Subject: AC servo motor for our pick-and-place and screw axes

We build small handling machines. We need an AC servo motor with a built-in encoder, a shaft seal and two short leads, about 50,000 a year. It must give 200 W: 0.637 N m at 3000 rpm continuously, 1.91 N m in peaks, and speeds up to 5000 rpm. Our amplifier supplies three phases at 200 V, with 2.1 A continuous and 6.5 A peak.

The mounting is fixed by our machines: 60 mm square flange, pilot 50 h7 and 3 mm high, four 5.5 mm holes on a 70 mm circle, M5 bolts fitted from the motor's side. The 50 mm bore runs right through our plate. The shaft is 14 h6 and ends 30 mm from the flange face, with a keyway 5 wide, 3 deep and 20 long, and an M5 thread in its end. Couplings use the last 18 mm. Belts pull with 245 N across the shaft, 5 mm from its end, and thrust reaches 74 N. Bearings should last 20,000 hours at 3000 rpm.

Motors sit side by side at 70 mm pitch. Behind the flange face there is 110 mm. The lead exit may reach 45 mm from the shaft axis. With plugs, 1.4 kg is the limit, because some motors ride on the moving axis.

The amplifier wants 8192 counts a turn, sent serially on a 5 V line. On a 10 mm screw, the error within a turn should stay under 0.01 mm.

Air is 0 to 40 °C, with splashed water, and oil at the shaft where a gearbox is fitted: IP55. The leads are 300 mm long with M23 plugs, and fitters tug them, so each must hold 50 N.

We aim at a factory cost of 70 euros. You build small motors; we know that your press dies release only one piece a stroke, and that hand work at the winding bench is scarce.

The designer's answer:

**What a belt does to the shaft**

The 245 N acts 25 mm in front of the flange face. With bearing centres 6.5 and 62 mm behind that face, the front bearing carries 245 × 87 / 55.5 = 384 N and the rear one 139 N. The front bearing also takes all thrust: 74 N plus a 40 N preload.

A 6202 in front, rated at about 7.65 kN, sees an equivalent load of roughly 440 N. That gives (7650 / 440)³ million turns, or about 29,000 hours at 3000 rpm. Bending is mild: 245 N × 31.5 mm on 15 mm is 23 MPa, and the circlip groove, 14.3 mm across, sees about 22 MPa before its notch effect. Even fourfold, 88 MPa stays below C45's fatigue limit of roughly 250 MPa.

**Torque inside 60 mm**

Eight poles face twelve slots. The core is 55 mm across and 29 mm long. Ferrite magnets would be cheaper, but have about a third of the remanence. They would need a core near 87 mm long and a motor of some 155 mm, against the 110 mm allowed. So sixteen neodymium arcs, 2.6 mm thick, are bonded to a steel sleeve and banded with glass tape, which leaves an air gap of 0.35 mm. They lie in two rows turned 3.75° against each other, to even out the torque.

Each coil has 58 turns of 0.425 mm wire and 0.55 ohm. With four in series, the copper loss at 2.1 A is 3 × 2.1² × 2.2 = 29 W cold, and about 38 W with the wire at 100 °C. I estimate 0.71 N m at 2.1 A and 2.0 N m at 6.5 A with hot magnets, still to be tested. At 15 A/mm² the wire runs hard, so the winding is cast in epoxy that carries its heat to the frame.

The sleeve's bore is pressed on the shaft. The loosest fit, 0.010 mm, gives about 30 MPa. With friction of 0.1 that holds over 25 N m, against 1.91 N m. The tightest, 0.039 mm, stresses the sleeve to about 430 MPa, past its yield of roughly 375 MPa: a stronger steel or a lighter fit must be chosen.

**Winding before the stator closes**

One-piece sheets wound by needle would need a free lane in each slot. The coils use 58 of the 61 turns that fit, so there is none. Twelve separate teeth would wind easily, but the bore's roundness would then depend on twelve joints.

I split the core into a star of teeth, joined at the bore by 0.5 mm bridges, and a yoke ring. Machine-wound bobbins slip over the teeth from outside, and the star drops into the heated yoke. A ring board links all 24 wire ends, so nobody sorts wires by hand. The bridges leak some flux.

Both sheets are stamped from 0.5 mm M400-50A. With one piece a stroke, the star can't come from the ring's slug, so each has its own strip and more scrap. Sheet of 0.35 mm would lose less in the iron, but takes 83 strokes for each stack instead of 58.

**A rotor that goes in finished**

The rotor goes in balanced and with both bearings on it, so the rear bearing must pass the 26.4 mm stator bore. A second 6202 is 35 mm across and can't. A 6000, at 26 mm, passes, and is rated at about 4.6 kN against 139 N.

The front bearing is fixed: a shoulder and a screwed keeper hold its outer ring, a collar and a circlip its inner ring. The rear one slides in its seat under a wave washer as the shaft warms.

**Housing: one length of profile between castings**

A die-cast frame with 1.5° of draft would lose 1.3 mm a side over its 48.5 mm, from a wall of 2.5 mm. It would also need eight holes 3.8 mm wide drilled, four of them right through. An extruded 6063 frame has straight walls and gets the holes free.

Flange, rear bracket and encoder cover have pockets and steps, so they are die-cast in A380 and machined only at seats, joints and holes. In iron, flange, frame and bracket would add about 0.4 kg and break the mass limit.

Four M3×55 screws clamp flange, frame and bracket. The rear bearing's 139 N tilts the front joint with 7 N m, about 72 N on the worst screw. The relieved corners leave 0.4 mm beside the 8.5 mm head of an M5 mounting bolt.

The hot aluminium bore outgrows the steel core: 55 × 11 × 10⁻⁶ × 80 K = 0.05 mm, more than the least shrink fit of 0.01 mm. A 2 mm pin therefore keys the core, and sees 73 N at peak torque.

**8192 counts in the space left**

A housed encoder about 40 mm long with a 15 mm coupling would bring the motor to 120 mm. A magnetic chip is short and cheap, but half a degree of error is 11 counts, where 0.01 mm on the screw allows 8.

I put a glass disc with 2048 lines straight on the shaft's tail; read four times a line, it gives 8192. Its track radius is 13.5 mm, so 0.01 mm of eccentricity costs one count. A cast base carries the board on three posts, and a moulded ring keeps dust off and holds the LED. A shim chosen for each motor sets the 0.4 mm gap between disc and detector.

**Oil, water and two tugged leads**

A 14 × 28 × 7 fluoro-rubber seal faces the gearbox with its spring side. It sits in a turned holder that ends 10 mm from the flange face, clear of the couplings. Its lip runs 2 mm from the keyway's end, on C45 that isn't hardened in the model yet; a lip needs about 45 HRC. O-rings close the housing joints and the holder.

Both leads leave rearwards through one moulded outlet on top, since the sides belong to the neighbouring motors. One gasket seals outlet, leads and wire holes. In the resin each jacket carries a crimped ferrule, whose 0.3 mm step bears 50 N at about 8 MPa; the crimp's grip isn't shown.

Inside the cover, a fence on the dust ring walls the 200 V cores off from the encoder. The phases end in a latching plug, earth under its own screw in the bracket, and the signals in a keyed plug on the board.

**Building it and opening it again**

1. Wind the bobbins, close the core, solder the ring board, shrink the stator into the frame and cast it.
2. Fix the finished rotor in the flange, pass the frame over it, then add bracket and body screws.
3. Fit base, dust ring, shim, disc and board. With direct current holding the rotor, turn the hub by its flats until the board shows zero, and lock it.
4. Connect the leads and close the cover; then fit the seal holder, the label and the M23 plugs.

For service, off the machine, the cover draws back 30 mm to reach both plugs. Seal and encoder can be changed. The cast stator can't be rewound.

**Check against the brief**

- Rated torque, 0.637 N m at 2.1 A: estimated 0.71 N m; to be tested.
- Peak, 1.91 N m at 6.5 A, and 5000 rpm on 200 V: estimated 2.0 N m and 160 V; to be tested. Ripple leaves almost no margin at its lowest point; if the test falls short, the stack must grow.
- Continuous duty in 40 °C air: to be tested. I expect 88 to 101 °C at the encoder board, close to its sockets' 105 °C. Above that, hotter-rated ones must replace them.
- Shaft loads: met, 88 MPa against 250 MPa. 20,000 hours: met for bearing fatigue, about 29,000 hours by calculation; the grease's life in this heat is to be tested.
- Flange, shaft and coupling room: met, with pilot 50 h7, 5.5 mm holes on 70 mm, shaft 14 h6, and 20 mm free for 18 mm.
- Length: met, 96.5 mm; leads turned down behind the cover at 15 mm radius need about 107 mm. At the usual four diameters, 24 mm, they need about 113 mm: a lead rated for 15 mm must be found. Lead exit: met, 40 mm from the axis. Pitch: met, with 10 mm between bodies.
- Mass: met, about 1.2 kg with plugs, against 1.4 kg.
- 8192 counts a turn: met. Serial 5 V line: missed. The detector gives only pulses, and the board in the model below lacks the counter and the line driver that would send them as a position. The buyer has to name the amplifier's protocol first: its data rate, its message format, and whether it needs a clock, which would take two more cores than the lead has. Then both chips have to be chosen for that protocol and for the heat there, and given room on the board. The motor can't be released before that. Error within a turn: to be tested.
- IP55 and the 50 N pull: to be tested.
- M23 plugs: met. 300 mm leads: drawn shorter; the cut length must still be specified.
- 70 euros: not costed; prices for 50,000 a year are needed before release. The extruded frame, die castings, machine-wound bobbins, ring board and 0.5 mm sheet serve it.

design.py (build123d, millimetres) builds the pieces and their assembly, and ends with product, the parts list, where each made piece names the folder of its shop programs. Its other words: bodies: what moves as one, the first standing still; joins: how the copies of a body hold; joints: a tree, each at 0 in the pose drawn; flexible: thin and springy; cables: drawn only; order: each copy with the way it comes from, and how far; show: about six seconds of the product at work; stands: false if it is held, hung or bolted down; mounted: what a wall, door or bench holds; slack: loose by nature, but captive; carries: the load of its use; yearly: how many are made in a year; spec: the ratings, loads, sizes and flows of such a product; drives: what moves each axis; tools: tool points with their payload; tolerances: datums, sizes and fits that matter, by piece. Part 1 of 2:

FILE: design.py
"""200 W, 200 V AC servo motor: 60 mm flange, shaft seal, 13-bit optical encoder, two leads with circular plugs.

Pieces are drawn in the motor's own frame: z along the shaft toward the rear, y up. Sizes ending in _AT are measured from the flange face.
"""

import math

from build123d import *


# Body
SQUARE = 60
FLAT = 40  # width of a side between two corner reliefs
RELIEF_R, EDGE_R = 5, 2.5
FRAME_AT, BRACKET_AT, COVER_AT, LENGTH = 12, 60.5, 65, 96.5
BODY_SCREW = (26, 16)  # and three more, a quarter turn apart
COVER_SCREW = (26, -16)
LEAD_IN = 0.3
SLIP = 0.04  # play of a spigot, taken off its diameter
SPIGOT_L = 3
CORD, GROOVE_W, GROOVE_DEEP, GROOVE_FROM = 1, 1.3, 0.8, 0.7  # O-rings on the spigots, squeezed by a fifth
PITCH = {2: 0.4, 2.5: 0.45, 3: 0.5, 5: 0.8}
CLEAR = {2: 2.4, 2.5: 2.9, 3: 3.4}
SCREW_R = 21  # circle of the holder, keeper, base and board screws

PLATE_T, PLATE_R, PLATE_EDGE_R, FLANGE_DRAFT = 6, 5, 0.8, 1.5
PILOT_D, PILOT_H = 50, 3
BOLT_CIRCLE, BOLT_HOLE = 70, 5.5
FLANGE_BORE, KEEPER_SEAT_D = 30, 48.4
POCKET_R, POCKET_FLOOR, POCKET_RIB, CORE_DRAFT = (20, 23.6), 2, 5.2, 3
LOBE_CORE_D = 4
HOLDER_ANGLES, KEEPER_ANGLES = (90, 210, 330), (30, 150, 270)
HOLDER_TAP, KEEPER_TAP, BODY_TAP = 5, 5.8, 6.2  # depths of full thread

# Seal holder and shaft seal
HOLDER_D, HOLDER_T = 48, 1
BOSS_D, BOSS_H = 36, 7
HOLDER_SPIGOT_L, HOLDER_BORE = 1.5, 24
SEAL_OD, SEAL_W, SEAL_MOUTH = 28, 7, 29  # DIN 3760 14 x 28 x 7, behind a lead-in
FACE_RING_D, FACE_GROOVE_W, FACE_GROOVE_DEEP = 33, 1.5, 0.75  # O-ring under the holder, squeezed by a quarter

# Frame
FRAME_L = BRACKET_AT - FRAME_AT
FRAME_FRONT_D, STATOR_D, FRAME_HOLE = 53, 55, 3.8
LABEL, LABEL_R, LABEL_AT = (30, 26, 0.1), 1.5, 27
DOWEL_D, DOWEL_SEAT, DOWEL_WAY = 2, 1.98, 2.1  # ISO 2338: pressed into the frame, and free in what it clocks
KEY_PIN_X, KEY_PIN_AT, KEY_PIN_L, KEY_PIN_TIP = 7, 38, 4, 25.6  # under the label, it keys the stator
JOINT_PIN, JOINT_PIN_L = (27.8, 11), 6  # half in the frame and half in the rear bracket

# Bearings: bore, outside, width, outside of the inner ring
FRONT_BEARING, FRONT_BEARING_AT = (15, 35, 11, 21.4), 1  # 6202-2RS C3
REAR_BEARING, REAR_BEARING_AT = (10, 26, 8, 15.1), 58  # 6000-2RS C3
KEEPER_D, KEEPER_BORE, KEEPER_T = 48, 29, 1.2
KEEPER_SEAT_AT = FRAME_AT - 0.15  # the outer ring stands proud of it by more than its width strays, so the keeper always clamps
CLIP_T, CLIP_GROOVE, CLIP_SLOT = 1, 14.3, 1.1  # DIN 471 15 x 1
WAVE_OD, WAVE_ID, WAVE_T, WAVE_HIGH = 25.6, 21.4, 0.3, 1.4  # 3.2 high when free
SHIM = (19, 26, 0.5)  # DIN 988: it keeps the wave washer off the aluminium

# Stator: 12 slots
SLOTS, FIRST_TOOTH = 12, 105
SHEETS, SHEET_T, SHEET_R = 58, 0.5, 0.25
STACK_AT, STACK_L = 20.5, SHEETS * SHEET_T
STACK_END = STACK_AT + STACK_L
STATOR_BORE, SHRINK = 26.4, 0.08
TOOTH_W, TOOTH_END, TOOTH_PRESS, NOTCH_PLAY = 4.2, 25.1, 0.02, 0.05
TOOTH_ROOT = 13.63  # neighbouring teeth hang together by a bridge as wide as the sheet is thick
YOKE_INSIDE, YOKE_KEYWAY = 24.35, KEY_PIN_TIP - 0.2
BOBBIN_FROM, BOBBIN_H, BOBBIN_WALL = 13.7, 10.5, (1, 0.8)  # inner and outer flange
BOBBIN_L, BOBBIN_W = 37.6, (7.55, 12.3)  # flanges: length, inner and outer width beside the coil
TUBE, TUBE_R, TUBE_PLAY = (6.1, STACK_L + 2.1), 1, 0.2
# 58 turns in stepped layers, where 17 + 15 + 12 + 9 + 6 + 2 = 61 fit at 0.488 over the enamel; drawn as one block
COIL_BUILD, WIRE_D = (0.6, 2.95), 0.425
PAPER_T, PAPER_L, PAPER_WING = 0.08, 36, 2.3  # doubled between two coils, single between their flanges and the yoke
TERMINAL_D, TERMINAL_L, TERMINAL_GRIP, TERMINAL_WAIST = 0.8, 5, 2, 0.6
TERMINAL_X, TERMINAL_R = 2.5, 24.4  # two to a bobbin: beside the tooth's middle, and out from the axis
TERMINAL_BLOCK, TERMINAL_TOP, WIRE_SLOT_W = (8, 2.8, 2), STACK_L / 2 + 3, 2.2
LINK_BOARD_AT = STACK_AT + (STACK_L + BOBBIN_L) / 2
LINK_BOARD_D, LINK_BOARD_BORE, LINK_BOARD_T = 52, 28, 0.8
TERMINAL_HOLE, PHASE_HOLE = 1.1, 1.2
PHASE_SOCKET, PHASE_PLUG_OUT, PHASE_PITCH = (3.5, 13.4, 17), 6.4, 5
PHASE_R, PHASE_ANGLE = 20.6, 40
RESIN_AT, RESIN_END = 15.8, 56.2  # the mould's two plugs form these faces, 0.8 and 1.3 from the spigots

# Rotor: 8 poles, 0.35 from the teeth
POLES, MAGNET_ARC, MAGNET_D, BOND = 8, 42, 25.3, 0.05
MAGNET_L, ROW_OFFSET = STACK_L / 2, 3.75  # two rows, turned against each other to even out the torque
CORE_D, CORE_BORE, CORE_PRESS = 20, 15, 0.03
BAND_T = 0.2

# Shaft: 14 h6 end, keyway to DIN 6885, M5 centre hole to DIN 332
SHAFT_D, SHAFT_OUT, SHAFT_CHAMFER = 14, 30, 0.5
OUTPUT_D = SHAFT_D - 0.005  # the middle of h6
KEY_W, KEY_DEEP, KEY_L = 5, 3, 20
END_TAP, END_SINK = 8, 6.2
JOURNAL_AT, JOURNAL_PRESS = -1.7, 0.004  # the middle of k5
COLLAR_D, NECK_D, TAIL_D, TAIL_AT = 19, 13, 8, 67
STUB_D, HUB_AT, SHAFT_END, STUB_TAP, STUB_SINK = 6, 73, 79, 6, 3.6
UNDERCUT_W, UNDERCUT_DEEP = 0.9, 0.2  # run-out of the grinding wheel

# Limits of the fits, as lower and upper deviation from the nominal size; those with a name are to ISO 286
OUTPUT_FIT, PILOT_FIT = (-0.011, 0), (-0.025, 0)  # h6 and h7
FRONT_JOURNAL_FIT, REAR_JOURNAL_FIT = (0.001, 0.009), (0.001, 0.007)  # k5
CORE_FIT = (0.028, 0.039)  # s6 in an H7 bore: it carries all the torque
YOKE_FIT = (SHRINK - 0.04, SHRINK + 0.04)  # in an H7 bore

# Rear bracket, from its front joint face
BRACKET_T, BRACKET_DRAFT = COVER_AT - BRACKET_AT, 2
RING_BORE, WEB_FROM, RIB_W, RIB_FROM = 50.4, 1.5, 6, -1.5
NOSE_D, NOSE_END, NOSE_HOLE = 31, 9, 10
BOSS_FROM = -2.2  # the bearing's boss stands back from the winding's solder joints
WINDOW, WINDOW_R, WINDOW_CORNER = (6, 15.6), PHASE_R + 0.3, 2
HEAD_SEAT_D, HEAD_SEAT_DEEP = 5.8, 3.2
BASE_ANGLES, EARTH_R, EARTH_ANGLE = (130, 310), 21.7, 78

# Encoder cover, from its joint face
COVER_L, COVER_DRAFT, COVER_EDGE_R = LENGTH - COVER_AT, 1, 1
COVER_WALL, COVER_BORE, COVER_CORE_DRAFT, COVER_SEAT_L = 2.5, 54, 2, 3.2
NOTCH, NOTCH_DEEP, NOTCH_R = (22.8, -11), 6, 3  # inner corner of a screw's pocket
PAD_W, PAD_L, PAD_Y, PAD_STOCK = 24, 19, 30.2, 1.1
PRY_NOTCHES, PRY_W, PRY_DEEP, PRY_H = ((-90, 10), (180, -10)), 8, 2, 1  # in the rim, below and on the far side: which side, and how far along it
WIRE_HOLE, WIRE_HOLE_Z = 5.3, 5.7
OUTLET_TAP, COVER_RIB_W, COVER_RIB_Y, COVER_RIB_FROM = 4.6, 4.4, 23.1, 4.2  # two ribs keep the outlet's screw holes blind

# Outlet and its gasket
OUTLET_W, OUTLET_L, OUTLET_H, OUTLET_R, OUTLET_WALL = 22, 12.5, 9, 1.5, 1.4
OUTLET_Z = 0.5 + OUTLET_L / 2  # its middle, from the cover's joint face
OUTLET_SCREW_X, RECESS_W, RECESS_FLOOR = 8.5, 4.6, 5.2
GASKET_T, SQUEEZE, GROMMET_BORE, GROMMET_L = 1, 0.2, 3.6, 4
SNOUT_W, SNOUT_END = 17.6, OUTLET_L / 2 + 5  # behind the outlet, it holds the ends of both jackets in resin
BUSH_W, BUSH_L, BUSH_BORE = 14.8, 2.8, 5.6
FERRULE_D, FERRULE_L, FERRULE_GAP = 6.6, 3, 1  # crimped on each jacket, that far from the bush
POUR_WINDOW, POUR_WINDOW_Y = (9.6, 5), 5.1
SLEEVE_D, SLEEVE_BORE, SLEEVE_L = 3, 2.2, RECESS_FLOOR + GASKET_T - SQUEEZE  # the screws clamp through these
LEAD_D, LEAD_X, LEAD_Y = 6, 3.5, 34.9

# Encoder
BASE_D, BASE_FOOT, BASE_RING_D, BASE_RING_H, BASE_DRAFT = 48, 2.5, 36.6, 10.5, 1.5
BASE_GAP = (-5, 116)  # the foot is cut away here for the phase plug and the earth screw
BASE_HOLE = 3.1  # cored
POST_ANGLES, POST_D, POST_H, POST_TAP = (150, 260, 340), 6, 18.5, 5.2
LED_ANGLE, TRACK_R, LED_SLOT_W, LED_SLOT_FROM = 210, 13.5, 6.4, 5.5
DUST_D, DUST_WALL, DUST_HOLE, DUST_SPIGOT, LED_HOLE = 36, 1.2, 13, 1.5, 3.1
DUST_AT, BOARD_AT = COVER_AT + BASE_RING_H, COVER_AT + POST_H
FENCE_R, FENCE_T, FENCE_H, FENCE_REACH, FENCE_SKIRT = 16.6, 1.4, 17.5, 25.3, 7  # it walls off the quarter in which the 200 V cores lie
GAP_SHIM = (STUB_D, 12, 0.5)  # DIN 988, under the hub: chosen for each motor from 0.2 to 0.8, in steps of 0.1, to set the optical gap
HUB_FROM = HUB_AT + GAP_SHIM[2]
HUB_D, HUB_FLANGE_D, HUB_FLANGE_T, HUB_L = 11, 16, 1.5, 16.5
HUB_NECK_D, HUB_FLATS, HUB_FLATS_L = 8, 7, 3  # for a spanner, behind the board
DISC_D, DISC_BORE, DISC_T, DISC_AT = 32, 9, 1, 80.6  # its chrome side lies 0.4 from the detector
BOARD_D, BOARD_HOLE, BOARD_FLAT, BOARD_T, BOARD_SCREW_HOLE, BOARD_PLAY = 49, 9, 19, 1.6, 2.2, 0.4
FLEX_W, FLEX_T, FLEX_R, FLEX_AT, FLEX_FLAT = 5, 0.2, 24, 71.6, 21.5
FLEX_SOCKET, FLEX_MOUTH_R, FLEX_GRIP = (5.25, 9.2, 1.9), 20.5, 2.7  # 4 ways at 1.0, with a flap
FLEX_TAIL_L, FLEX_TAIL_T = 3.5, 0.3  # a stiffener makes the tail as thick as FPC sockets of 1.0 pitch take it
DETECTOR = (5, 5, 1.5)
SOCKET, SOCKET_R, SOCKET_ANGLE, PIN_PITCH = (9.5, 4.1, 4.25), 16.2, 120, 1.25  # JST GH, 5 ways
PHASE_D, SLEEVED_D, SIGNAL_D = 1.3, 1.7, 0.8

# Circular plugs of the M23 size, and the tie
PLUG_L, PLUG_D, PLUG_NUT_AF, PLUG_NUT_L, PLUG_MOUTH = 52, 26, 21, 9, 10.5
PLUG_SLOPE = 36
POWER_PLUG_AT, ENCODER_PLUG_AT = (14, 128, 66.2), (39.3, 150, 64.3)
# The leads, as points and headings in the product's frame: of their 300 mm only one tied turn over the cover is drawn
POWER_COIL = [((12.5, 106, 65), (0.95, 0.25, 0.05)), ((31, 96, 63), (0.3, -0.95, 0)), ((23.5, 67, 63.1), (-0.35, -0.95, 0)), ((-0.5, 58.5, 71), (-0.75, 0.6, 0.3)),
              ((-4, 79.5, 73), (0.5, 0.85, -0.05)), ((8.5, 108, 70.5), (0.65, 0.75, -0.05))]
ENCODER_COIL = [((15, 103.5, 70.5), (0.9, 0.4, 0.1)), ((31.5, 102.5, 68), (0.75, -0.55, -0.3)), ((34, 79.5, 67), (-0.6, -0.75, 0.25)), ((17, 68, 74.5), (-0.9, 0, 0.4)),
                ((3, 79, 79), (-0.3, 0.95, 0.05)), ((12, 106, 74.5), (0.55, 0.8, -0.05)), ((18.5, 114, 74.5), (0.7, 0.7, 0))]
TIE_AT, TIE_TURN, TIE_BUNDLE = (12.2, 105.2, 70), -40, 15.6
TIE_W, TIE_T, TIE_HEAD, TIE_TAIL = 3.6, 1.1, (7.5, 6.5, 6.2), 4.4

ON_Z = (Align.CENTER, Align.CENTER, Align.MIN)


def polar(r, angle):
    return r * math.cos(math.radians(angle)), r * math.sin(math.radians(angle))


def turned(point, angle):
    c, s = polar(1, angle)
    return point[0] * c - point[1] * s, point[0] * s + point[1] * c


def quarters(point):
    return [turned(point, a) for a in (0, 90, 180, 270)]


def on_circle(angles):
    return [polar(SCREW_R, a) for a in angles]


def lean(depth, angle):
    return depth * math.tan(math.radians(angle))


def tap_drill(d):
    return round(d - PITCH[d], 2)


def drilled_depth(d, depth):
    """A blind tapped hole is drilled three pitches deeper than its thread."""
    return depth + 3 * PITCH[d]


def drill_point(d):
    return lean(d / 2, 31)


def ring(profile):
    """The solid of revolution of a profile of (radius, z) points; a third number rounds that corner."""
    with BuildPart(mode=Mode.PRIVATE) as solid:
        with BuildSketch(Plane.XZ) as section:
            Polygon(*[p[:2] for p in profile], align=None)
            for r, z, radius in (p for p in profile if len(p) == 3):
                fillet(section.vertices().sort_by_distance((r, z))[0], radius)
        revolve(axis=Axis.Z)
    return solid.part


def tapped_hole(d, depth, sink=0):
    """A blind tapped hole that runs from z = 0 toward +z."""
    core, deep = tap_drill(d), drilled_depth(d, depth)
    mouth = [(sink / 2, 0), (d / 2, (sink - d) / 2)] if sink else [(d / 2, 0)]
    return ring([(0, 0), *mouth, (d / 2, depth), (core / 2, depth), (core / 2, deep), (0, deep + drill_point(core))])


def spigot(bore, face, way):
    """Outside of a spigot with its O-ring groove, from the joint face to the tip."""
    r, root = (bore - SLIP) / 2, bore / 2 - GROOVE_DEEP
    steps = [(r, 0), (r, GROOVE_FROM), (root, GROOVE_FROM), (root, GROOVE_FROM + GROOVE_W), (r, GROOVE_FROM + GROOVE_W), (r, SPIGOT_L - LEAD_IN), (r - LEAD_IN, SPIGOT_L)]
    return [(radius, face + way * z) for radius, z in steps]


def body_outline():
    """The square with four relieved corners that flange, frame, bracket and cover share."""
    with BuildSketch(mode=Mode.PRIVATE) as outline:
        Rectangle(SQUARE, FLAT)
        Rectangle(FLAT, SQUARE)
        fillet([v for v in outline.vertices() if max(abs(v.X), abs(v.Y)) > FLAT / 2 + 1], EDGE_R)
        fillet([v for v in outline.vertices() if max(abs(v.X), abs(v.Y)) < FLAT / 2 + 1], RELIEF_R)
    return outline.sketch


def drafted_outline(start, end, angle):
    with BuildPart(mode=Mode.PRIVATE) as block:
        extrude(Pos(0, 0, start) * body_outline(), amount=end - start)
        draft([f for f in block.faces() if abs(f.normal_at().Z) < 0.5], Plane.XY.offset(start), angle)
    return block.part


def ribbed_pockets(inner, outer, angles, rib, corner):
    """An annulus, parted by radial ribs."""
    with BuildSketch(mode=Mode.PRIVATE) as pockets:
        with Locations(Rot(0, 0, angles[0])):
            Circle(outer)
            Circle(inner, mode=Mode.SUBTRACT)
        with Locations(*[Rot(0, 0, a) for a in angles]):
            Rectangle(SQUARE, rib, align=(Align.MIN, Align.CENTER), mode=Mode.SUBTRACT)
        fillet(pockets.vertices(), corner)
    return pockets.sketch


# ---------------------------------------------------------------- housing

FLANGE_FRONT = [(FLANGE_BORE / 2 + LEAD_IN, -PILOT_H), ((PILOT_D - 0.01) / 2 - LEAD_IN, -PILOT_H), ((PILOT_D - 0.01) / 2, LEAD_IN - PILOT_H), ((PILOT_D - 0.01) / 2, 0)]
FLANGE_INSIDE = [(KEEPER_SEAT_D / 2 + LEAD_IN, FRAME_AT + SPIGOT_L), (KEEPER_SEAT_D / 2, FRAME_AT + SPIGOT_L - LEAD_IN), (KEEPER_SEAT_D / 2, KEEPER_SEAT_AT),
                 (FRONT_BEARING[1] / 2 + LEAD_IN, KEEPER_SEAT_AT), (FRONT_BEARING[1] / 2, KEEPER_SEAT_AT - LEAD_IN), (FRONT_BEARING[1] / 2, FRONT_BEARING_AT),
                 (FLANGE_BORE / 2, FRONT_BEARING_AT), (FLANGE_BORE / 2, LEAD_IN - PILOT_H)]

FACE_GROOVE_R = (FACE_RING_D + FACE_GROOVE_W) / 2


def flange_body(stock=0):
    """Square plate and relieved collar, as the die forms them."""
    with BuildPart(mode=Mode.PRIVATE) as body:
        with BuildSketch(Plane.XY.offset(-stock)):
            RectangleRounded(SQUARE, SQUARE, PLATE_R)
        extrude(amount=PLATE_T + stock, taper=FLANGE_DRAFT)
        fillet(body.faces().sort_by(Axis.Z)[-1].edges(), PLATE_EDGE_R)
        add(drafted_outline(-stock, FRAME_AT + stock, FLANGE_DRAFT))
    return body.part


def flange_pockets(stock=0):
    """Six cored pockets round the bearing, between the ribs that take the screws, and one in each lobe that has no screw."""
    pockets = ribbed_pockets(POCKET_R[0] - lean(stock, CORE_DRAFT), POCKET_R[1] + lean(stock, CORE_DRAFT), HOLDER_ANGLES + KEEPER_ANGLES, POCKET_RIB, 1.2)
    with BuildPart(mode=Mode.PRIVATE) as cores:
        extrude(Plane(origin=(0, 0, FRAME_AT + stock), x_dir=(-1, 0, 0), z_dir=(0, 0, -1)) * pockets, amount=FRAME_AT + stock - POCKET_FLOOR, taper=CORE_DRAFT)
        with Locations(*[(*p, POCKET_FLOOR) for p in quarters(COVER_SCREW)]):
            Cone(LOBE_CORE_D / 2 - lean(FRAME_AT - POCKET_FLOOR, CORE_DRAFT), LOBE_CORE_D / 2 + lean(stock, CORE_DRAFT), FRAME_AT + stock - POCKET_FLOOR, align=ON_Z)
        fillet(cores.edges().group_by(Axis.Z)[0], 0.6)
    return cores.part


def make_front_flange():
    with BuildPart() as flange:
        add(flange_body())
        Cylinder(KEEPER_SEAT_D / 2, FRAME_AT, align=ON_Z, mode=Mode.SUBTRACT)
        add(ring([*FLANGE_FRONT, *spigot(FRAME_FRONT_D, FRAME_AT, 1), *FLANGE_INSIDE]))  # pilot, spigot and bearing seat
        add(flange_pockets(), mode=Mode.SUBTRACT)
        with BuildSketch(Plane.XY.offset(-PILOT_H)):  # groove of the holder's O-ring
            Circle(FACE_GROOVE_R + FACE_GROOVE_W / 2)
            Circle(FACE_GROOVE_R - FACE_GROOVE_W / 2, mode=Mode.SUBTRACT)
        extrude(amount=FACE_GROOVE_DEEP, mode=Mode.SUBTRACT)
        with PolarLocations(BOLT_CIRCLE / 2, 4, 45):
            Cylinder(BOLT_HOLE / 2, PLATE_T, align=ON_Z, mode=Mode.SUBTRACT)
        with Locations(*[(*p, -PILOT_H) for p in on_circle(HOLDER_ANGLES)]):
            add(tapped_hole(2, HOLDER_TAP), mode=Mode.SUBTRACT)
        with Locations(*[Location((*p, KEEPER_SEAT_AT), (180, 0, 0)) for p in on_circle(KEEPER_ANGLES)]):
            add(tapped_hole(2.5, KEEPER_TAP), mode=Mode.SUBTRACT)
        with Locations(*[Location((*p, FRAME_AT), (180, 0, 0)) for p in quarters(BODY_SCREW)]):
            add(tapped_hole(3, BODY_TAP), mode=Mode.SUBTRACT)
    return flange.part


HOLDER_OUTSIDE = [(BOSS_D / 2 - LEAD_IN, -BOSS_H), (BOSS_D / 2, LEAD_IN - BOSS_H), (BOSS_D / 2, -HOLDER_T), (HOLDER_D / 2 - 0.2, -HOLDER_T), (HOLDER_D / 2, 0.2 - HOLDER_T), (HOLDER_D / 2, 0)]
HOLDER_SPIGOT = [((FLANGE_BORE - SLIP) / 2, 0), ((FLANGE_BORE - SLIP) / 2, HOLDER_SPIGOT_L - LEAD_IN), ((FLANGE_BORE - SLIP) / 2 - LEAD_IN, HOLDER_SPIGOT_L)]
HOLDER_INSIDE = [(HOLDER_BORE / 2, HOLDER_SPIGOT_L), (HOLDER_BORE / 2, SEAL_W - BOSS_H), (SEAL_OD / 2, SEAL_W - BOSS_H), (SEAL_OD / 2, 1.4 - BOSS_H), (SEAL_MOUTH / 2, -BOSS_H)]


def make_seal_holder():
    with BuildPart() as holder:
        add(ring(HOLDER_OUTSIDE + HOLDER_SPIGOT + HOLDER_INSIDE))
        with Locations(*on_circle(HOLDER_ANGLES)):
            Cylinder(CLEAR[2] / 2, 2 * HOLDER_T, mode=Mode.SUBTRACT)
    return holder.part


FRAME_INSIDE = [(STATOR_D / 2 + LEAD_IN, FRAME_L), (STATOR_D / 2, FRAME_L - 2 * LEAD_IN), (STATOR_D / 2, STACK_AT - FRAME_AT), (FRAME_FRONT_D / 2, STACK_AT - FRAME_AT),
                (FRAME_FRONT_D / 2, 2 * LEAD_IN), (FRAME_FRONT_D / 2 + LEAD_IN, 0)]
FRAME_HOLES = quarters(BODY_SCREW) + quarters(COVER_SCREW)  # four for the body screws, four for the tips of the cover screws
JOINT_PIN_HOLE = JOINT_PIN_L / 2 + 1


def make_frame():
    with BuildPart() as frame:
        with BuildSketch():
            add(body_outline())
            with Locations(*FRAME_HOLES):
                Circle(FRAME_HOLE / 2, mode=Mode.SUBTRACT)
        extrude(amount=FRAME_L)
        add(ring([(0, FRAME_L), *FRAME_INSIDE, (0, 0)]), mode=Mode.SUBTRACT)
        with Locations(Location((KEY_PIN_X, SQUARE / 2, KEY_PIN_AT - FRAME_AT), (-90, 0, 0))):
            Hole(DOWEL_SEAT / 2, SQUARE / 2 - YOKE_KEYWAY)
        with Locations((*JOINT_PIN, FRAME_L)):
            Hole(DOWEL_SEAT / 2, JOINT_PIN_HOLE)
    return frame.part


def make_label():
    with BuildPart() as label:
        with BuildSketch():
            RectangleRounded(*LABEL[:2], LABEL_R)
        extrude(amount=LABEL[2])
    return label.part


def make_bearing_keeper():
    with BuildPart() as keeper:
        with BuildSketch():
            Circle(KEEPER_D / 2)
            Circle(KEEPER_BORE / 2, mode=Mode.SUBTRACT)
            with Locations(*on_circle(KEEPER_ANGLES)):
                Circle(CLEAR[2.5] / 2, mode=Mode.SUBTRACT)
        extrude(amount=KEEPER_T)
    return keeper.part


EARTH_AT = polar(EARTH_R, EARTH_ANGLE)
SEAT_FLOOR = REAR_BEARING_AT + REAR_BEARING[2] + WAVE_HIGH + SHIM[2] - BRACKET_AT
SEAT_R = (REAR_BEARING[1] + 0.01) / 2  # H7: the outer ring slides as the shaft warms
BRACKET_INSIDE = [(SEAT_R + LEAD_IN, BOSS_FROM), (SEAT_R, BOSS_FROM + LEAD_IN), (SEAT_R, SEAT_FLOOR), (NOSE_HOLE / 2, SEAT_FLOOR), (NOSE_HOLE / 2, NOSE_END)]
BRACKET_NOSE = [(NOSE_HOLE / 2, NOSE_END), ((NOSE_D - SLIP) / 2 - LEAD_IN, NOSE_END), ((NOSE_D - SLIP) / 2, NOSE_END - LEAD_IN), ((NOSE_D - SLIP) / 2, BRACKET_T)]


def bracket_cores(stock=0):
    """What the die keeps free: the trough between bearing boss and spigot, its pockets between three ribs, and the window for the phase socket."""
    inner, outer, mouth = NOSE_D / 2 + 0.3, RING_BORE / 2 - 0.3, lean(SPIGOT_L + RIB_FROM + stock, CORE_DRAFT)
    with BuildPart(mode=Mode.PRIVATE) as cores:
        extrude(Pos(0, 0, RIB_FROM) * ribbed_pockets(inner, outer, (*BASE_ANGLES, EARTH_ANGLE), RIB_W, 1.2), amount=WEB_FROM - RIB_FROM, taper=CORE_DRAFT)
        fillet(cores.edges().group_by(Axis.Z)[-1], 0.8)
        add(ring([(inner - mouth, -SPIGOT_L - stock), (outer + mouth, -SPIGOT_L - stock), (outer, RIB_FROM), (inner, RIB_FROM)]), rotation=(0, 0, BASE_ANGLES[0]))
        with BuildSketch(Plane.XY.offset(WEB_FROM - 0.8)):
            with PolarLocations(WINDOW_R, 1, PHASE_ANGLE):
                RectangleRounded(*WINDOW, WINDOW_CORNER)
        extrude(amount=BRACKET_T - WEB_FROM + 0.8 + stock, taper=CORE_DRAFT)
    return cores.part


def make_rear_bracket():
    rear = spigot(STATOR_D, BRACKET_T, 1)
    with BuildPart() as bracket:
        add(drafted_outline(0, BRACKET_T, BRACKET_DRAFT))
        Cylinder(RING_BORE / 2, BRACKET_T, align=ON_Z, mode=Mode.SUBTRACT)
        add(ring([*BRACKET_INSIDE, *BRACKET_NOSE[1:], (RING_BORE / 2, BRACKET_T), (RING_BORE / 2, BRACKET_T + SPIGOT_L), *rear[::-1], *spigot(STATOR_D, 0, -1),
                  (SCREW_R, -SPIGOT_L), (SCREW_R, BOSS_FROM)]))
        add(bracket_cores(), mode=Mode.SUBTRACT)
        with Locations(*[(*p, BRACKET_T) for p in quarters(BODY_SCREW)]):
            CounterBoreHole(CLEAR[3] / 2, HEAD_SEAT_D / 2, HEAD_SEAT_DEEP, BRACKET_T)
        with Locations(*[(*p, BRACKET_T) for p in [*quarters(COVER_SCREW), EARTH_AT]]):
            Hole(3 / 2, BRACKET_T - RIB_FROM)  # M3
        with Locations(*[(*p, BRACKET_T) for p in on_circle(BASE_ANGLES)]):
            Hole(2.5 / 2, BRACKET_T - RIB_FROM)  # M2.5
        with Locations((*JOINT_PIN, BRACKET_T)):
            Hole(DOWEL_WAY / 2, BRACKET_T)
    return bracket.part


def cover_notches(grow=0):
    """The four pockets at the back in which the cover's screws sit; with grow, the walls round them."""
    with BuildPart(mode=Mode.PRIVATE) as notch:
        with BuildSketch(Plane.XY.offset(COVER_L - NOTCH_DEEP - grow)):
            with Locations((NOTCH[0] - grow, NOTCH[1] + grow)):
                RectangleRounded(FLAT / 2, FLAT / 2, NOTCH_R + grow, align=(Align.MIN, Align.MAX))
        extrude(amount=NOTCH_DEEP + grow + 1, taper=-COVER_CORE_DRAFT)
    return [Rot(0, 0, a) * notch.part for a in (0, 90, 180, 270)]


def cover_room(stock=0):
    with BuildPart(mode=Mode.PRIVATE) as room:
        with BuildSketch(Plane.XY.offset(-stock)):
            Circle(COVER_BORE / 2)
        extrude(amount=COVER_L - COVER_WALL + stock, taper=COVER_CORE_DRAFT)
        fillet(room.faces().sort_by(Axis.Z)[-1].edges(), 1.5)
        add(cover_notches(COVER_WALL), mode=Mode.SUBTRACT)
        with BuildSketch(Plane.XY.offset(COVER_RIB_FROM)):
            with Locations((-OUTLET_SCREW_X, COVER_RIB_Y), (OUTLET_SCREW_X, COVER_RIB_Y)):
                RectangleRounded(COVER_RIB_W, SQUARE / 2 - COVER_RIB_Y, 1, align=(Align.CENTER, Align.MIN))
        extrude(amount=COVER_L, taper=-COVER_DRAFT, mode=Mode.SUBTRACT)
    return room.part


def cover_shell(stock=0):
    """The cup as the die forms it."""
    with BuildPart(mode=Mode.PRIVATE) as shell:
        add(drafted_outline(-stock, COVER_L, COVER_DRAFT))
        fillet(shell.faces().sort_by(Axis.Z)[-1].edges(), COVER_EDGE_R)
        add(cover_notches(), mode=Mode.SUBTRACT)
        with BuildSketch(Plane.XY.offset(-stock)):  # pad of the outlet
            with Locations((0, PAD_Y + PAD_STOCK)):
                Rectangle(PAD_W, COVER_WALL, align=(Align.CENTER, Align.MAX))
        extrude(amount=PAD_L + stock, taper=COVER_DRAFT)
        add(cover_room(stock), mode=Mode.SUBTRACT)
    return shell.part


COVER_SEAT = [(STATOR_D / 2 + LEAD_IN, 0), (STATOR_D / 2, 2 * LEAD_IN), (STATOR_D / 2, COVER_SEAT_L), (COVER_BORE / 2 - 0.5, COVER_SEAT_L)]
PRY_R = 2.5
PRY_LINE = SQUARE / 2 - PRY_DEEP + PRY_R


def make_encoder_cover():
    with BuildPart() as cover:
        add(cover_shell())
        with Locations((0, PAD_Y, 0)):  # the pad is faced
            Box(SQUARE, SQUARE, COVER_L, align=(Align.CENTER, Align.MIN, Align.MIN), mode=Mode.SUBTRACT)
        add(ring([(0, 0), *COVER_SEAT, (0, COVER_SEAT_L)]), mode=Mode.SUBTRACT)
        with Locations(*quarters(COVER_SCREW)):
            Cylinder(CLEAR[3] / 2, COVER_L, align=ON_Z, mode=Mode.SUBTRACT)
        with BuildSketch():  # notches for a blade, to lift it off the O-ring
            with Locations(*[Rot(0, 0, side) * Pos(PRY_LINE, along) for side, along in PRY_NOTCHES]):
                SlotOverall(PRY_W, 2 * PRY_R, rotation=90)
        extrude(amount=PRY_H, mode=Mode.SUBTRACT)
        with BuildSketch(Plane.XZ.offset(-PAD_Y)):
            with Locations((-LEAD_X, WIRE_HOLE_Z), (LEAD_X, WIRE_HOLE_Z)):
                Circle(WIRE_HOLE / 2)
        extrude(amount=2 * COVER_WALL, dir=(0, -1, 0), mode=Mode.SUBTRACT)
        with Locations(*[Location((x, PAD_Y, OUTLET_Z), (90, 0, 0)) for x in (-OUTLET_SCREW_X, OUTLET_SCREW_X)]):
            add(tapped_hole(2, OUTLET_TAP), mode=Mode.SUBTRACT)
    return cover.part


# ---------------------------------------------------------------- outlet: z up from the gasket, y toward the rear

OUTLET_AT, OUTLET_Y = COVER_AT + OUTLET_Z, PAD_Y + GASKET_T - SQUEEZE
ROOM_H = OUTLET_H - OUTLET_WALL
BUSH_Y, CORE_BEND = SNOUT_END - BUSH_L, LEAD_Y - PAD_Y
JACKET_Y = WIRE_HOLE_Z - OUTLET_Z + CORE_BEND  # the jackets end here, 4.8 inside the resin
FERRULE_Y = BUSH_Y - FERRULE_GAP - FERRULE_L


def outlet_outline():
    with BuildSketch(mode=Mode.PRIVATE) as outline:
        RectangleRounded(OUTLET_W, OUTLET_L, OUTLET_R)
        RectangleRounded(SNOUT_W, SNOUT_END, OUTLET_R - 0.2, align=(Align.CENTER, Align.MIN))
    return outline.sketch


def outlet_body():
    with BuildPart(mode=Mode.PRIVATE) as body:
        extrude(outlet_outline(), amount=OUTLET_H)
        draft([f for f in body.faces() if abs(f.normal_at().Z) < 0.5], Plane.XY, 1)
        fillet(body.faces().sort_by(Axis.Z)[-1].edges(), 1.1)
        with BuildSketch(Plane.XY.offset(RECESS_FLOOR)):  # open recesses for the screws' heads
            with Locations((-OUTLET_SCREW_X - RECESS_W / 2, 0), (OUTLET_SCREW_X + RECESS_W / 2, 0)):
                SlotCenterToCenter(RECESS_W, RECESS_W)
        extrude(amount=OUTLET_H, taper=-1, mode=Mode.SUBTRACT)
    return body.part


def outlet_room():
    """Where the cores turn down into the cover"""
    with BuildPart(mode=Mode.PRIVATE) as room:
        Box(OUTLET_W - 2 * OUTLET_WALL, OUTLET_L / 2 - OUTLET_WALL, ROOM_H, align=(Align.CENTER, Align.MAX, Align.MIN))
        Box(BUSH_W + 2 * SQUEEZE, BUSH_Y + 0.4, ROOM_H, align=(Align.CENTER, Align.MIN, Align.MIN))
        draft([f for f in room.faces() if abs(f.normal_at().Z) < 0.5], Plane.XY, 1)
        with BuildSketch():  # bosses of the screws
            with Locations((-OUTLET_SCREW_X, 0), (OUTLET_SCREW_X, 0)):
                RectangleRounded(RECESS_W + 1.6, RECESS_W + 1.6, RECESS_W / 2)
        extrude(amount=ROOM_H, taper=-1, mode=Mode.SUBTRACT)
    return room.part


def make_outlet():
    with BuildPart() as outlet:
        add(outlet_body())
        add(outlet_room(), mode=Mode.SUBTRACT)
        with BuildSketch(Plane.XZ.offset(-SNOUT_END)):  # gate for the gasket's bush
            Trapezoid(BUSH_W, ROOM_H, 89, align=(Align.CENTER, Align.MIN))
        extrude(amount=BUSH_L, dir=(0, -1, 0), mode=Mode.SUBTRACT)
        with Locations((-OUTLET_SCREW_X, 0), (OUTLET_SCREW_X, 0)):
            Cylinder(SLEEVE_D / 2 + 0.05, OUTLET_H, align=ON_Z, mode=Mode.SUBTRACT)
    return outlet.part


def make_outlet_potting():
    """Resin round the bent cores, the jackets' ends and their ferrules: it keys behind the screws' bosses and takes a pull on the leads."""
    with BuildPart() as resin:
        add(outlet_room())
        with Locations((0, BUSH_Y, 2 * SQUEEZE)):
            Box(OUTLET_W, 2 * OUTLET_L, OUTLET_H, align=(Align.CENTER, Align.MAX, Align.MIN), mode=Mode.INTERSECT)
        leads = [(x, LEAD_Y - OUTLET_Y) for x in (-LEAD_X, LEAD_X)]
        for d, start, length in ((LEAD_D, JACKET_Y, BUSH_Y - JACKET_Y), (FERRULE_D, FERRULE_Y, FERRULE_L)):
            with BuildSketch(Plane.XZ.offset(-start)):
                with Locations(*leads):
                    Circle(d / 2)
            extrude(amount=-length, mode=Mode.SUBTRACT)
        with BuildSketch(Plane.XZ.offset(-JACKET_Y)):  # each bundle of cores as one channel
            with Locations(*leads):
                Circle(GROMMET_BORE / 2)
        revolve(axis=Axis((0, JACKET_Y, PAD_Y - OUTLET_Y), (1, 0, 0)), revolution_arc=90, mode=Mode.SUBTRACT)
    return resin.part


def make_outlet_gasket():
    """Drawn as moulded: the outlet squeezes the flat by a fifth, and the walls of the bush round both leads by a fifth to a quarter."""
    with BuildPart() as gasket:
        with BuildSketch():
            add(outlet_outline())
            with Locations((-OUTLET_SCREW_X, 0), (OUTLET_SCREW_X, 0)):
                Circle(SLEEVE_D / 2, mode=Mode.SUBTRACT)
            with Locations((0, POUR_WINDOW_Y)):  # the resin goes in here, and the air leaves by the grommets
                RectangleRounded(*POUR_WINDOW, 1, mode=Mode.SUBTRACT)
        extrude(amount=GASKET_T)
        with Locations(*[(x, WIRE_HOLE_Z - OUTLET_Z, -GROMMET_L) for x in (-LEAD_X, LEAD_X)]):  # grommets line the cover's holes
            Cylinder(WIRE_HOLE / 2, GROMMET_L, align=ON_Z)
            Cylinder(GROMMET_BORE / 2, GROMMET_L + GASKET_T, align=ON_Z, mode=Mode.SUBTRACT)
        with BuildSketch(Plane.XZ.offset(-SNOUT_END)):
            Trapezoid(BUSH_W + SQUEEZE, ROOM_H + GASKET_T, 89, align=(Align.CENTER, Align.MIN))
            with Locations((-LEAD_X, LEAD_Y - PAD_Y), (LEAD_X, LEAD_Y - PAD_Y)):
                Circle(BUSH_BORE / 2, mode=Mode.SUBTRACT)
        extrude(amount=BUSH_L, dir=(0, -1, 0))
    return gasket.part


# ---------------------------------------------------------------- stator

TOOTH_ANGLES = [FIRST_TOOTH + 360 / SLOTS * k for k in range(SLOTS)]
SLOT_ANGLES = [a + 180 / SLOTS for a in TOOTH_ANGLES]
HALF_TOOTH = [(TOOTH_ROOT, TOOTH_W / 2), (TOOTH_END, TOOTH_W / 2)]
STAR = [turned(p, a) for a in TOOTH_ANGLES for p in [(u, -v) for u, v in HALF_TOOTH] + HALF_TOOTH[::-1]]
HALF_NOTCH = [(YOKE_INSIDE, TOOTH_W / 2 + NOTCH_PLAY), (TOOTH_END - TOOTH_PRESS, TOOTH_W / 2 + NOTCH_PLAY)]
YOKE = [turned(p, a) for a in TOOTH_ANGLES for p in [(YOKE_INSIDE, -lean(YOKE_INSIDE, 180 / SLOTS))] + [(u, -v) for u, v in HALF_NOTCH] + HALF_NOTCH[::-1]]
KEYWAY = [(KEY_PIN_X + side * DOWEL_WAY / 2, y) for side, y in ((-1, YOKE_KEYWAY), (1, YOKE_KEYWAY), (1, STATOR_D / 2), (-1, STATOR_D / 2))]  # behind a tooth, where the flux parts
CHANNEL = (BOBBIN_WALL[0], BOBBIN_H - BOBBIN_WALL[1])
TERMINAL_Z = TERMINAL_R - BOBBIN_FROM
TERMINAL_PLACES = [Location((x, TERMINAL_TOP - TERMINAL_GRIP, TERMINAL_Z), (-90, 0, 0)) for x in (-TERMINAL_X, TERMINAL_X)]
TERMINAL_PADS = [[turned((TERMINAL_R, x), a) for x in (-TERMINAL_X, TERMINAL_X)] for a in TOOTH_ANGLES]
PHASE_PINS = [(0, y) for y in (-PHASE_PITCH, 0, PHASE_PITCH)]
PHASE_PADS = {name: turned((PHASE_R, y), PHASE_ANGLE) for name, (_, y) in zip("WVU", PHASE_PINS)}  # the sequence U, V, W turns the shaft forward


def punched(points):
    with BuildSketch(mode=Mode.PRIVATE) as shape:
        Polygon(*points, align=None)
        fillet(shape.vertices(), SHEET_R)
    return shape.sketch


def make_tooth_lamination():
    with BuildPart() as sheet:
        with BuildSketch():
            add(punched(STAR))
            Circle(STATOR_BORE / 2, mode=Mode.SUBTRACT)
        extrude(amount=SHEET_T)
    return sheet.part


def make_yoke_lamination():
    """A die gives one piece a stroke, so the star is not cut from this ring's slug"""
    with BuildPart() as sheet:
        with BuildSketch():
            Circle((STATOR_D + SHRINK) / 2)
            add(punched(YOKE), mode=Mode.SUBTRACT)
            add(punched(KEYWAY), mode=Mode.SUBTRACT)
        extrude(amount=SHEET_T)
    return sheet.part


def bobbin_bore():
    with BuildPart(mode=Mode.PRIVATE) as bore:
        with BuildSketch():
            Rectangle(TOOTH_W + TUBE_PLAY + 2 * lean(BOBBIN_H, 0.5), STACK_L + TUBE_PLAY + 2 * lean(BOBBIN_H, 0.5))
        extrude(amount=BOBBIN_H, taper=0.5)
    return bore.part


def bobbin_body():
    """z runs outward along the tooth, y along the shaft."""
    with BuildPart(mode=Mode.PRIVATE) as body:
        with BuildSketch():
            RectangleRounded(*TUBE, TUBE_R)
        extrude(amount=BOBBIN_H)
        with BuildSketch(Plane.XY.offset(CHANNEL[0])):  # inner flange, its edges along the slots' middles
            RectangleRounded(BOBBIN_W[0], BOBBIN_L, 2)
        extrude(amount=BOBBIN_WALL[0], dir=(0, 0, -1), taper=180 / SLOTS)
        with BuildSketch(Plane.XY.offset(CHANNEL[1])):  # outer flange, with a slot for each end of the wire
            RectangleRounded(BOBBIN_W[1], BOBBIN_L, 2)
            with Locations((-TERMINAL_X, TERMINAL_TOP), (TERMINAL_X, TERMINAL_TOP)):
                Rectangle(WIRE_SLOT_W, BOBBIN_L, align=(Align.CENTER, Align.MIN), mode=Mode.SUBTRACT)
        extrude(amount=BOBBIN_WALL[1])
        with BuildSketch(Plane.XY.offset(CHANNEL[1])):  # block of the terminals, behind the yoke
            with Locations((0, TERMINAL_TOP)):
                RectangleRounded(*TERMINAL_BLOCK[:2], 0.3, align=(Align.CENTER, Align.MAX))
        extrude(amount=TERMINAL_BLOCK[2])
    return body.part


def make_bobbin():
    with BuildPart() as bobbin:
        add(bobbin_body())
        add(bobbin_bore(), mode=Mode.SUBTRACT)
        with Locations(*TERMINAL_PLACES):
            add(make_terminal_pin(), mode=Mode.SUBTRACT)
    return bobbin.part


def make_terminal_pin():
    """It is moulded into the bobbin, where its waist anchors it. Its point finds the hole in the connection board."""
    r, middle = TERMINAL_D / 2, TERMINAL_GRIP / 2
    return ring([(0, 0), (r, 0), (r, middle - 0.4), (TERMINAL_WAIST / 2, middle), (r, middle + 0.4), (r, TERMINAL_L - 0.4), (0.1, TERMINAL_L), (0, TERMINAL_L)])


def coil_body():
    wrap, high = 2 * WIRE_D, CHANNEL[1] - CHANNEL[0]
    with BuildPart(mode=Mode.PRIVATE) as body:
        with BuildSketch(Plane.XY.offset(CHANNEL[1]).rotated((180, 0, 0))):
            RectangleRounded(TUBE[0] + 2 * COIL_BUILD[1], TUBE[1] + 2 * COIL_BUILD[1], TUBE_R + COIL_BUILD[1])
        extrude(amount=high, taper=math.degrees(math.atan((COIL_BUILD[1] - COIL_BUILD[0]) / high)))
        with Locations(*[(x, TERMINAL_TOP + wrap / 2, TERMINAL_Z) for x in (-TERMINAL_X, TERMINAL_X)]):  # start and finish, each wound twice round its terminal
            Cylinder(WIRE_D / 2, TERMINAL_BLOCK[2], align=(Align.CENTER, Align.CENTER, Align.MAX))
            Cylinder(TERMINAL_D / 2 + WIRE_D, wrap, rotation=(90, 0, 0))
    return body.part


def make_coil():
    with BuildPart() as coil:
        add(coil_body())
        with BuildSketch():
            RectangleRounded(*TUBE, TUBE_R)
        extrude(amount=BOBBIN_H, mode=Mode.SUBTRACT)
        with Locations(*TERMINAL_PLACES):
            Cylinder(TERMINAL_D / 2, TERMINAL_L, align=ON_Z, mode=Mode.SUBTRACT)
    return coil.part


def make_slot_paper():
    """Folded to a T, its stem along +x."""
    flank, back = 180 / SLOTS, BOBBIN_FROM + BOBBIN_H
    corner = [(back + t) / polar(1, flank)[0] for t in (0, PAPER_T)]
    tips = [turned((back + t, PAPER_WING - lean(back, flank)), flank) for t in (0, PAPER_T)]
    half = [(BOBBIN_FROM + 0.1, PAPER_T), (corner[0] - lean(PAPER_T, flank), PAPER_T), *tips]
    with BuildPart() as paper:
        with BuildSketch():
            Polygon(*[(x, -y) for x, y in half], (corner[1], 0), *half[::-1], align=None)
        extrude(amount=PAPER_L / 2, both=True)
    return paper.part


def pole_place(angle):
    return Rot(0, 0, angle) * Location(Plane((BOBBIN_FROM, 0, STACK_AT + STACK_L / 2), x_dir=(0, 1, 0), z_dir=(1, 0, 0)))


def link_board_outline():
    with BuildSketch(mode=Mode.PRIVATE) as outline:
        Circle(LINK_BOARD_D / 2)
        Circle(LINK_BOARD_BORE / 2, mode=Mode.SUBTRACT)
        with Locations(polar(LINK_BOARD_D / 2, TOOTH_ANGLES[-1])):  # a notch in line with the yoke's keyway, by which it is clocked
            Circle(DOWEL_WAY / 2, mode=Mode.SUBTRACT)
    return outline.sketch


def make_connection_board():
    with BuildPart() as board:
        with BuildSketch():
            add(link_board_outline())
            with Locations(*[p for pair in TERMINAL_PADS for p in pair]):
                Circle(TERMINAL_HOLE / 2, mode=Mode.SUBTRACT)
            with Locations(*PHASE_PADS.values()):
                Circle(PHASE_HOLE / 2, mode=Mode.SUBTRACT)
        extrude(amount=LINK_BOARD_T)
    return board.part


PHASE_SOCKET_AT = LINK_BOARD_AT + LINK_BOARD_T
PHASE_PLACE = Rot(0, 0, PHASE_ANGLE) * Pos(PHASE_R, 0, PHASE_SOCKET_AT)  # +x of socket and plug points outward
SHROUD_WALL, SHROUD_DEEP, STAND_OFF, CONTACT_W = 0.6, 6.5, 0.5, 0.8
BARB, BARB_W, BARB_L, LATCH_T, LATCH_W = 0.7, 2, 1.6, 0.8, 4.2


def phase_socket_body():
    with BuildPart(mode=Mode.PRIVATE) as body:
        with BuildSketch(Plane.XY.offset(STAND_OFF)):
            RectangleRounded(*PHASE_SOCKET[:2], 0.6)
        extrude(amount=PHASE_SOCKET[2] - STAND_OFF)
        with Locations(*PHASE_PINS):  # it stands on its pins' shoulders; the tails are cropped to clear the coils
            Cylinder(PHASE_HOLE / 2 + 0.2, STAND_OFF, align=ON_Z)
            Cylinder(PHASE_HOLE / 2 - 0.1, LINK_BOARD_T + 0.2, align=(Align.CENTER, Align.CENTER, Align.MAX))
    return body.part


def phase_nose(play):
    """Round at one end and square at the other, so that it goes in one way only."""
    width, length = (size - 2 * SHROUD_WALL - play for size in PHASE_SOCKET[:2])
    with BuildSketch(Plane.XY.offset(PHASE_SOCKET[2] - SHROUD_DEEP), mode=Mode.PRIVATE) as nose:
        SlotOverall(length, width, rotation=90)
        Rectangle(width, length / 2, align=(Align.CENTER, Align.MIN))
    return nose.sketch


def make_phase_socket():
    side, top = PHASE_SOCKET[0] / 2, PHASE_SOCKET[2]
    with BuildPart() as socket:
        add(phase_socket_body())
        extrude(phase_nose(0), amount=SHROUD_DEEP, mode=Mode.SUBTRACT)
        with Locations(*PHASE_PINS):
            Cylinder(CONTACT_W / 2, top - 1, align=ON_Z)
        with BuildSketch(Plane.XZ):  # barb for the plug's latch
            Polygon((side, top - BARB_L), (side + BARB, top - BARB_L), (side, top), align=None)
        extrude(amount=BARB_W / 2, both=True)
    return socket.part


def make_phase_plug():
    side, foot = PHASE_SOCKET[0] / 2, PHASE_SOCKET[2]
    arm, catch, top = side + BARB + 0.1, foot - BARB_L - 0.1, foot + PHASE_PLUG_OUT
    with BuildPart() as plug:
        extrude(phase_nose(0.1), amount=SHROUD_DEEP)
        with BuildSketch(Plane.XY.offset(foot)):
            RectangleRounded(*PHASE_SOCKET[:2], 0.6)
        extrude(amount=PHASE_PLUG_OUT)
        with Locations(*PHASE_PINS):
            Cylinder(CONTACT_W / 2, foot - 0.5, align=ON_Z, mode=Mode.SUBTRACT)
        with BuildSketch(Plane.XZ):  # latch: hook, arm, the web on which it rocks, and the pad for the thumb
            Polygon((arm, catch - 1.2), (arm + LATCH_T, catch - 1.2), (arm + LATCH_T, foot + 2.8), (arm + 2.4 * LATCH_T, top), (arm + 1.4 * LATCH_T, top), (arm, foot + 2.8),
                    (side, foot + 2.8), (side, foot + 2.2), (arm, foot + 2.2), (arm, catch), (side + 0.1, catch), align=None)
        extrude(amount=LATCH_W / 2, both=True)
    return plug.part


def make_encapsulation():
    """Resin, cast in the frame under vacuum, round a mandrel and between two plugs that keep the spigots' seats clean.
    It fills the slots and buries end turns and connection board."""
    inner = STATOR_BORE / 2
    with BuildPart() as resin:
        add(ring([(inner, RESIN_AT), (FRAME_FRONT_D / 2, RESIN_AT), (FRAME_FRONT_D / 2, STACK_AT), (inner, STACK_AT)]))
        add(ring([(inner, STACK_END), (STATOR_D / 2, STACK_END), (STATOR_D / 2, RESIN_END), (inner, RESIN_END)]))
        with BuildSketch(Plane.XY.offset(STACK_AT)):
            RegularPolygon(BOBBIN_FROM + BOBBIN_H, SLOTS, major_radius=False, rotation=FIRST_TOOTH + 180 / SLOTS)
            RegularPolygon(BOBBIN_FROM, SLOTS, major_radius=False, rotation=FIRST_TOOTH + 180 / SLOTS, mode=Mode.SUBTRACT)
        extrude(amount=STACK_L)
        with Locations(*[pole_place(a) for a in TOOTH_ANGLES]):
            add(bobbin_body() + coil_body() + [p * make_terminal_pin() for p in TERMINAL_PLACES], mode=Mode.SUBTRACT)
        with Locations(*[Location((0, 0, STACK_AT + STACK_L / 2), a) for a in SLOT_ANGLES]):
            add(make_slot_paper(), mode=Mode.SUBTRACT)
        extrude(Pos(0, 0, LINK_BOARD_AT) * link_board_outline(), amount=LINK_BOARD_T, mode=Mode.SUBTRACT)
        with Locations(PHASE_PLACE):
            add(phase_socket_body(), mode=Mode.SUBTRACT)
    return resin.part


# ---------------------------------------------------------------- rotor

def seat(d, start, shoulder, chamfer_l=LEAD_IN):
    """A ground seat of the shaft, from its chamfered start to the undercut at its shoulder."""
    way = math.copysign(1, shoulder - start)
    under = shoulder - way * UNDERCUT_W
    return [(d / 2 - chamfer_l, start), (d / 2, start + way * chamfer_l), (d / 2, under), (d / 2 - UNDERCUT_DEEP, under), (d / 2 - UNDERCUT_DEEP, shoulder)]

FRONT_JOURNAL_D, REAR_JOURNAL_D = FRONT_BEARING[0] + JOURNAL_PRESS, REAR_BEARING[0] + JOURNAL_PRESS  # k5
FRONT_SEAT = seat(FRONT_JOURNAL_D, JOURNAL_AT, FRAME_AT, SHAFT_CHAMFER)
CORE_SEAT = seat(CORE_BORE + CORE_PRESS, STACK_END, STACK_AT, SHAFT_CHAMFER)
REAR_SEAT = seat(REAR_JOURNAL_D, TAIL_AT, REAR_BEARING_AT)
HUB_SEAT = seat(STUB_D - 0.02, SHAFT_END, HUB_AT)
CLIP_AT = FRONT_BEARING_AT - CLIP_T
SHAFT_FRONT = [(OUTPUT_D / 2 - SHAFT_CHAMFER, -SHAFT_OUT), (OUTPUT_D / 2, SHAFT_CHAMFER - SHAFT_OUT), (OUTPUT_D / 2, JOURNAL_AT), *FRONT_SEAT[1:], (COLLAR_D / 2, FRAME_AT)]
SHAFT_REAR = [*HUB_SEAT, (TAIL_D / 2, HUB_AT), (TAIL_D / 2, TAIL_AT), *REAR_SEAT, (NECK_D / 2, REAR_BEARING_AT), (NECK_D / 2, STACK_END), *CORE_SEAT, (COLLAR_D / 2, STACK_AT)]


def make_shaft():
    with BuildPart() as shaft:
        add(ring([(0, -SHAFT_OUT), *SHAFT_FRONT, *SHAFT_REAR[::-1], (0, SHAFT_END)]))
        with BuildSketch(Plane.XY.offset(CLIP_AT)):  # circlip groove: its spare width lies under the bearing, so the clip has no end play
            Circle(COLLAR_D / 2)
            Circle(CLIP_GROOVE / 2, mode=Mode.SUBTRACT)
        extrude(amount=CLIP_SLOT, mode=Mode.SUBTRACT)
        with BuildSketch(Plane.YZ.offset(SHAFT_D / 2 - KEY_DEEP)):  # keyway, open at the end; the key is packed loose
            with Locations((0, -SHAFT_OUT)):
                SlotOverall(2 * KEY_L, KEY_W, rotation=90)
        extrude(amount=KEY_DEEP, mode=Mode.SUBTRACT)
        with Locations((0, 0, -SHAFT_OUT)):
            add(tapped_hole(5, END_TAP, END_SINK), mode=Mode.SUBTRACT)
        with Locations(Location((0, 0, SHAFT_END), (180, 0, 0))):
            add(tapped_hole(3, STUB_TAP, STUB_SINK), mode=Mode.SUBTRACT)
    return shaft.part


def make_rotor_core():
    with BuildPart() as core:
        Cylinder(CORE_D / 2, STACK_L, align=ON_Z)
        Cylinder(CORE_BORE / 2, STACK_L, align=ON_Z, mode=Mode.SUBTRACT)
        chamfer(core.edges().filter_by(GeomType.CIRCLE), LEAD_IN)
    return core.part


def arc_block(inner, outer, arc, length):
    with BuildPart(mode=Mode.PRIVATE) as block:
        with BuildSketch(Plane.XZ.rotated((0, 0, -arc / 2))):
            with Locations((inner, 0)):
                Rectangle(outer - inner, length, align=Align.MIN)
        revolve(axis=Axis.Z, revolution_arc=arc)
    return block.part


MAGNET_PLACES = [(STACK_AT + MAGNET_L * row, 360 / POLES * k + ROW_OFFSET * (row - 0.5)) for row in (0, 1) for k in range(POLES)]


def make_magnet():
    return arc_block(CORE_D / 2 + BOND / 2, MAGNET_D / 2, MAGNET_ARC, MAGNET_L)


def make_magnet_band():
    with BuildPart() as band:
        Cylinder(MAGNET_D / 2 + BAND_T, STACK_L, align=ON_Z)
        Cylinder(MAGNET_D / 2, STACK_L, align=ON_Z, mode=Mode.SUBTRACT)
    return band.part


PUTTY_T = 1.5


def make_balance_putty():
    return arc_block(CORE_D / 2, MAGNET_D / 2 - 0.3, MAGNET_ARC - 8, PUTTY_T)


# ---------------------------------------------------------------- encoder

def base_body(stock=0):
    """Foot, ring and three posts as the die forms them, without the bore."""
    with BuildPart(mode=Mode.PRIVATE) as body:
        with BuildSketch(Plane.XY.offset(-stock)) as foot:
            Circle(BASE_D / 2)
            Polygon((0, 0), polar(SQUARE, BASE_GAP[0]), polar(SQUARE, BASE_GAP[1]), align=None, mode=Mode.SUBTRACT)
            Circle(NOSE_D / 2 + 2)
        extrude(amount=BASE_FOOT + stock, taper=BASE_DRAFT)
        with BuildSketch(Plane.XY.offset(-stock)):
            Circle(BASE_RING_D / 2)
        extrude(amount=BASE_RING_H + stock, taper=BASE_DRAFT)
        with BuildSketch(Plane.XY.offset(-stock)):
            with Locations(*[Rot(0, 0, a) * Pos(BASE_RING_D / 2, 0) for a in POST_ANGLES]):
                Rectangle(POST_D - 1, POST_D - 0.6)  # ribs tie the posts to the ring
        extrude(amount=BASE_RING_H - 0.3 + stock, taper=BASE_DRAFT)
        with BuildSketch(Plane.XY.offset(-stock)):
            with Locations(*on_circle(POST_ANGLES)):
                Circle(POST_D / 2 + 0.2)
        extrude(amount=POST_H + 2 * stock, taper=BASE_DRAFT)
        with BuildSketch(Plane.YZ.rotated((0, 0, LED_ANGLE))):  # way out for the LED's flexible circuit
            with Locations((0, LED_SLOT_FROM)):
                Trapezoid(LED_SLOT_W + 2 * lean(BASE_RING_H - LED_SLOT_FROM, BASE_DRAFT), BASE_RING_H - LED_SLOT_FROM, 90 - BASE_DRAFT, rotation=180, align=(Align.CENTER, Align.MAX))
        extrude(amount=BASE_D / 2, mode=Mode.SUBTRACT)
    return body.part


BASE_BORE = [(NOSE_D / 2 + LEAD_IN, 0), (NOSE_D / 2, LEAD_IN), (NOSE_D / 2, BASE_RING_H)]


def make_encoder_base():
    with BuildPart() as base:
        add(base_body())
        add(ring([(0, 0), *BASE_BORE, (0, BASE_RING_H)]), mode=Mode.SUBTRACT)
        with Locations(*on_circle(BASE_ANGLES)):
            Cylinder(BASE_HOLE / 2, BASE_FOOT, align=ON_Z, mode=Mode.SUBTRACT)
        with Locations(*[Location((*p, POST_H), (180, 0, 0)) for p in on_circle(POST_ANGLES)]):
            add(tapped_hole(2, POST_TAP), mode=Mode.SUBTRACT)
    return base.part


DUST_H = POST_H - BASE_RING_H - 0.3  # it stays clear of the board, which lies on its posts alone


def fence():
    """A wall round the power bay, up to the cover's end: an arc, a wing between the two leads' cores, and a wing beyond the phase plug."""
    with BuildPart(mode=Mode.PRIVATE) as wall:
        with BuildSketch():
            Circle(FENCE_R + FENCE_T + 0.1)
            with Locations((-FENCE_T / 2, -FENCE_T)):
                Rectangle(SQUARE, SQUARE, align=Align.MIN, mode=Mode.INTERSECT)
                Rectangle(FENCE_T, FENCE_REACH + FENCE_T, align=Align.MIN)
                Rectangle(FENCE_REACH + FENCE_T / 2, FENCE_T, align=Align.MIN)
            Circle(FENCE_R, mode=Mode.SUBTRACT)
        extrude(amount=FENCE_H, taper=0.5)
        with BuildSketch():  # the first wing runs on forward, past the grommets
            with Locations((0, FENCE_REACH)):
                Rectangle(FENCE_T, FENCE_REACH - BASE_RING_D / 2 - 0.2, align=(Align.CENTER, Align.MAX))
        extrude(amount=FENCE_SKIRT, dir=(0, 0, -1), taper=1)
    return wall.part


def make_dust_ring():
    """A cup between base and board that shuts the disc in. Its lug holds the LED and keys it in the base."""
    outer, tip, pilot = DUST_D / 2, lean(DUST_H, 1), (NOSE_D - 0.25) / 2
    with BuildPart() as cup:
        add(ring([(DUST_HOLE / 2, 0), (pilot - DUST_WALL, 0, 0.4), (pilot - DUST_WALL, -DUST_SPIGOT), (pilot - LEAD_IN, -DUST_SPIGOT), (pilot, LEAD_IN - DUST_SPIGOT), (pilot, 0, LEAD_IN), (outer, 0),
                  (outer - tip, DUST_H), (outer - DUST_WALL, DUST_H), (outer - DUST_WALL - tip, DUST_WALL, 0.5), (DUST_HOLE / 2, DUST_WALL)]))
        with BuildSketch():
            with PolarLocations(TRACK_R + 0.5, 1, LED_ANGLE):
                RectangleRounded(LED_SLOT_W, LED_SLOT_W - 0.1, 1)
        extrude(amount=-DUST_SPIGOT)
        with Locations(polar(TRACK_R, LED_ANGLE)):
            Cylinder(LED_HOLE / 2, DUST_H, mode=Mode.SUBTRACT)
        add(fence())
    return cup.part
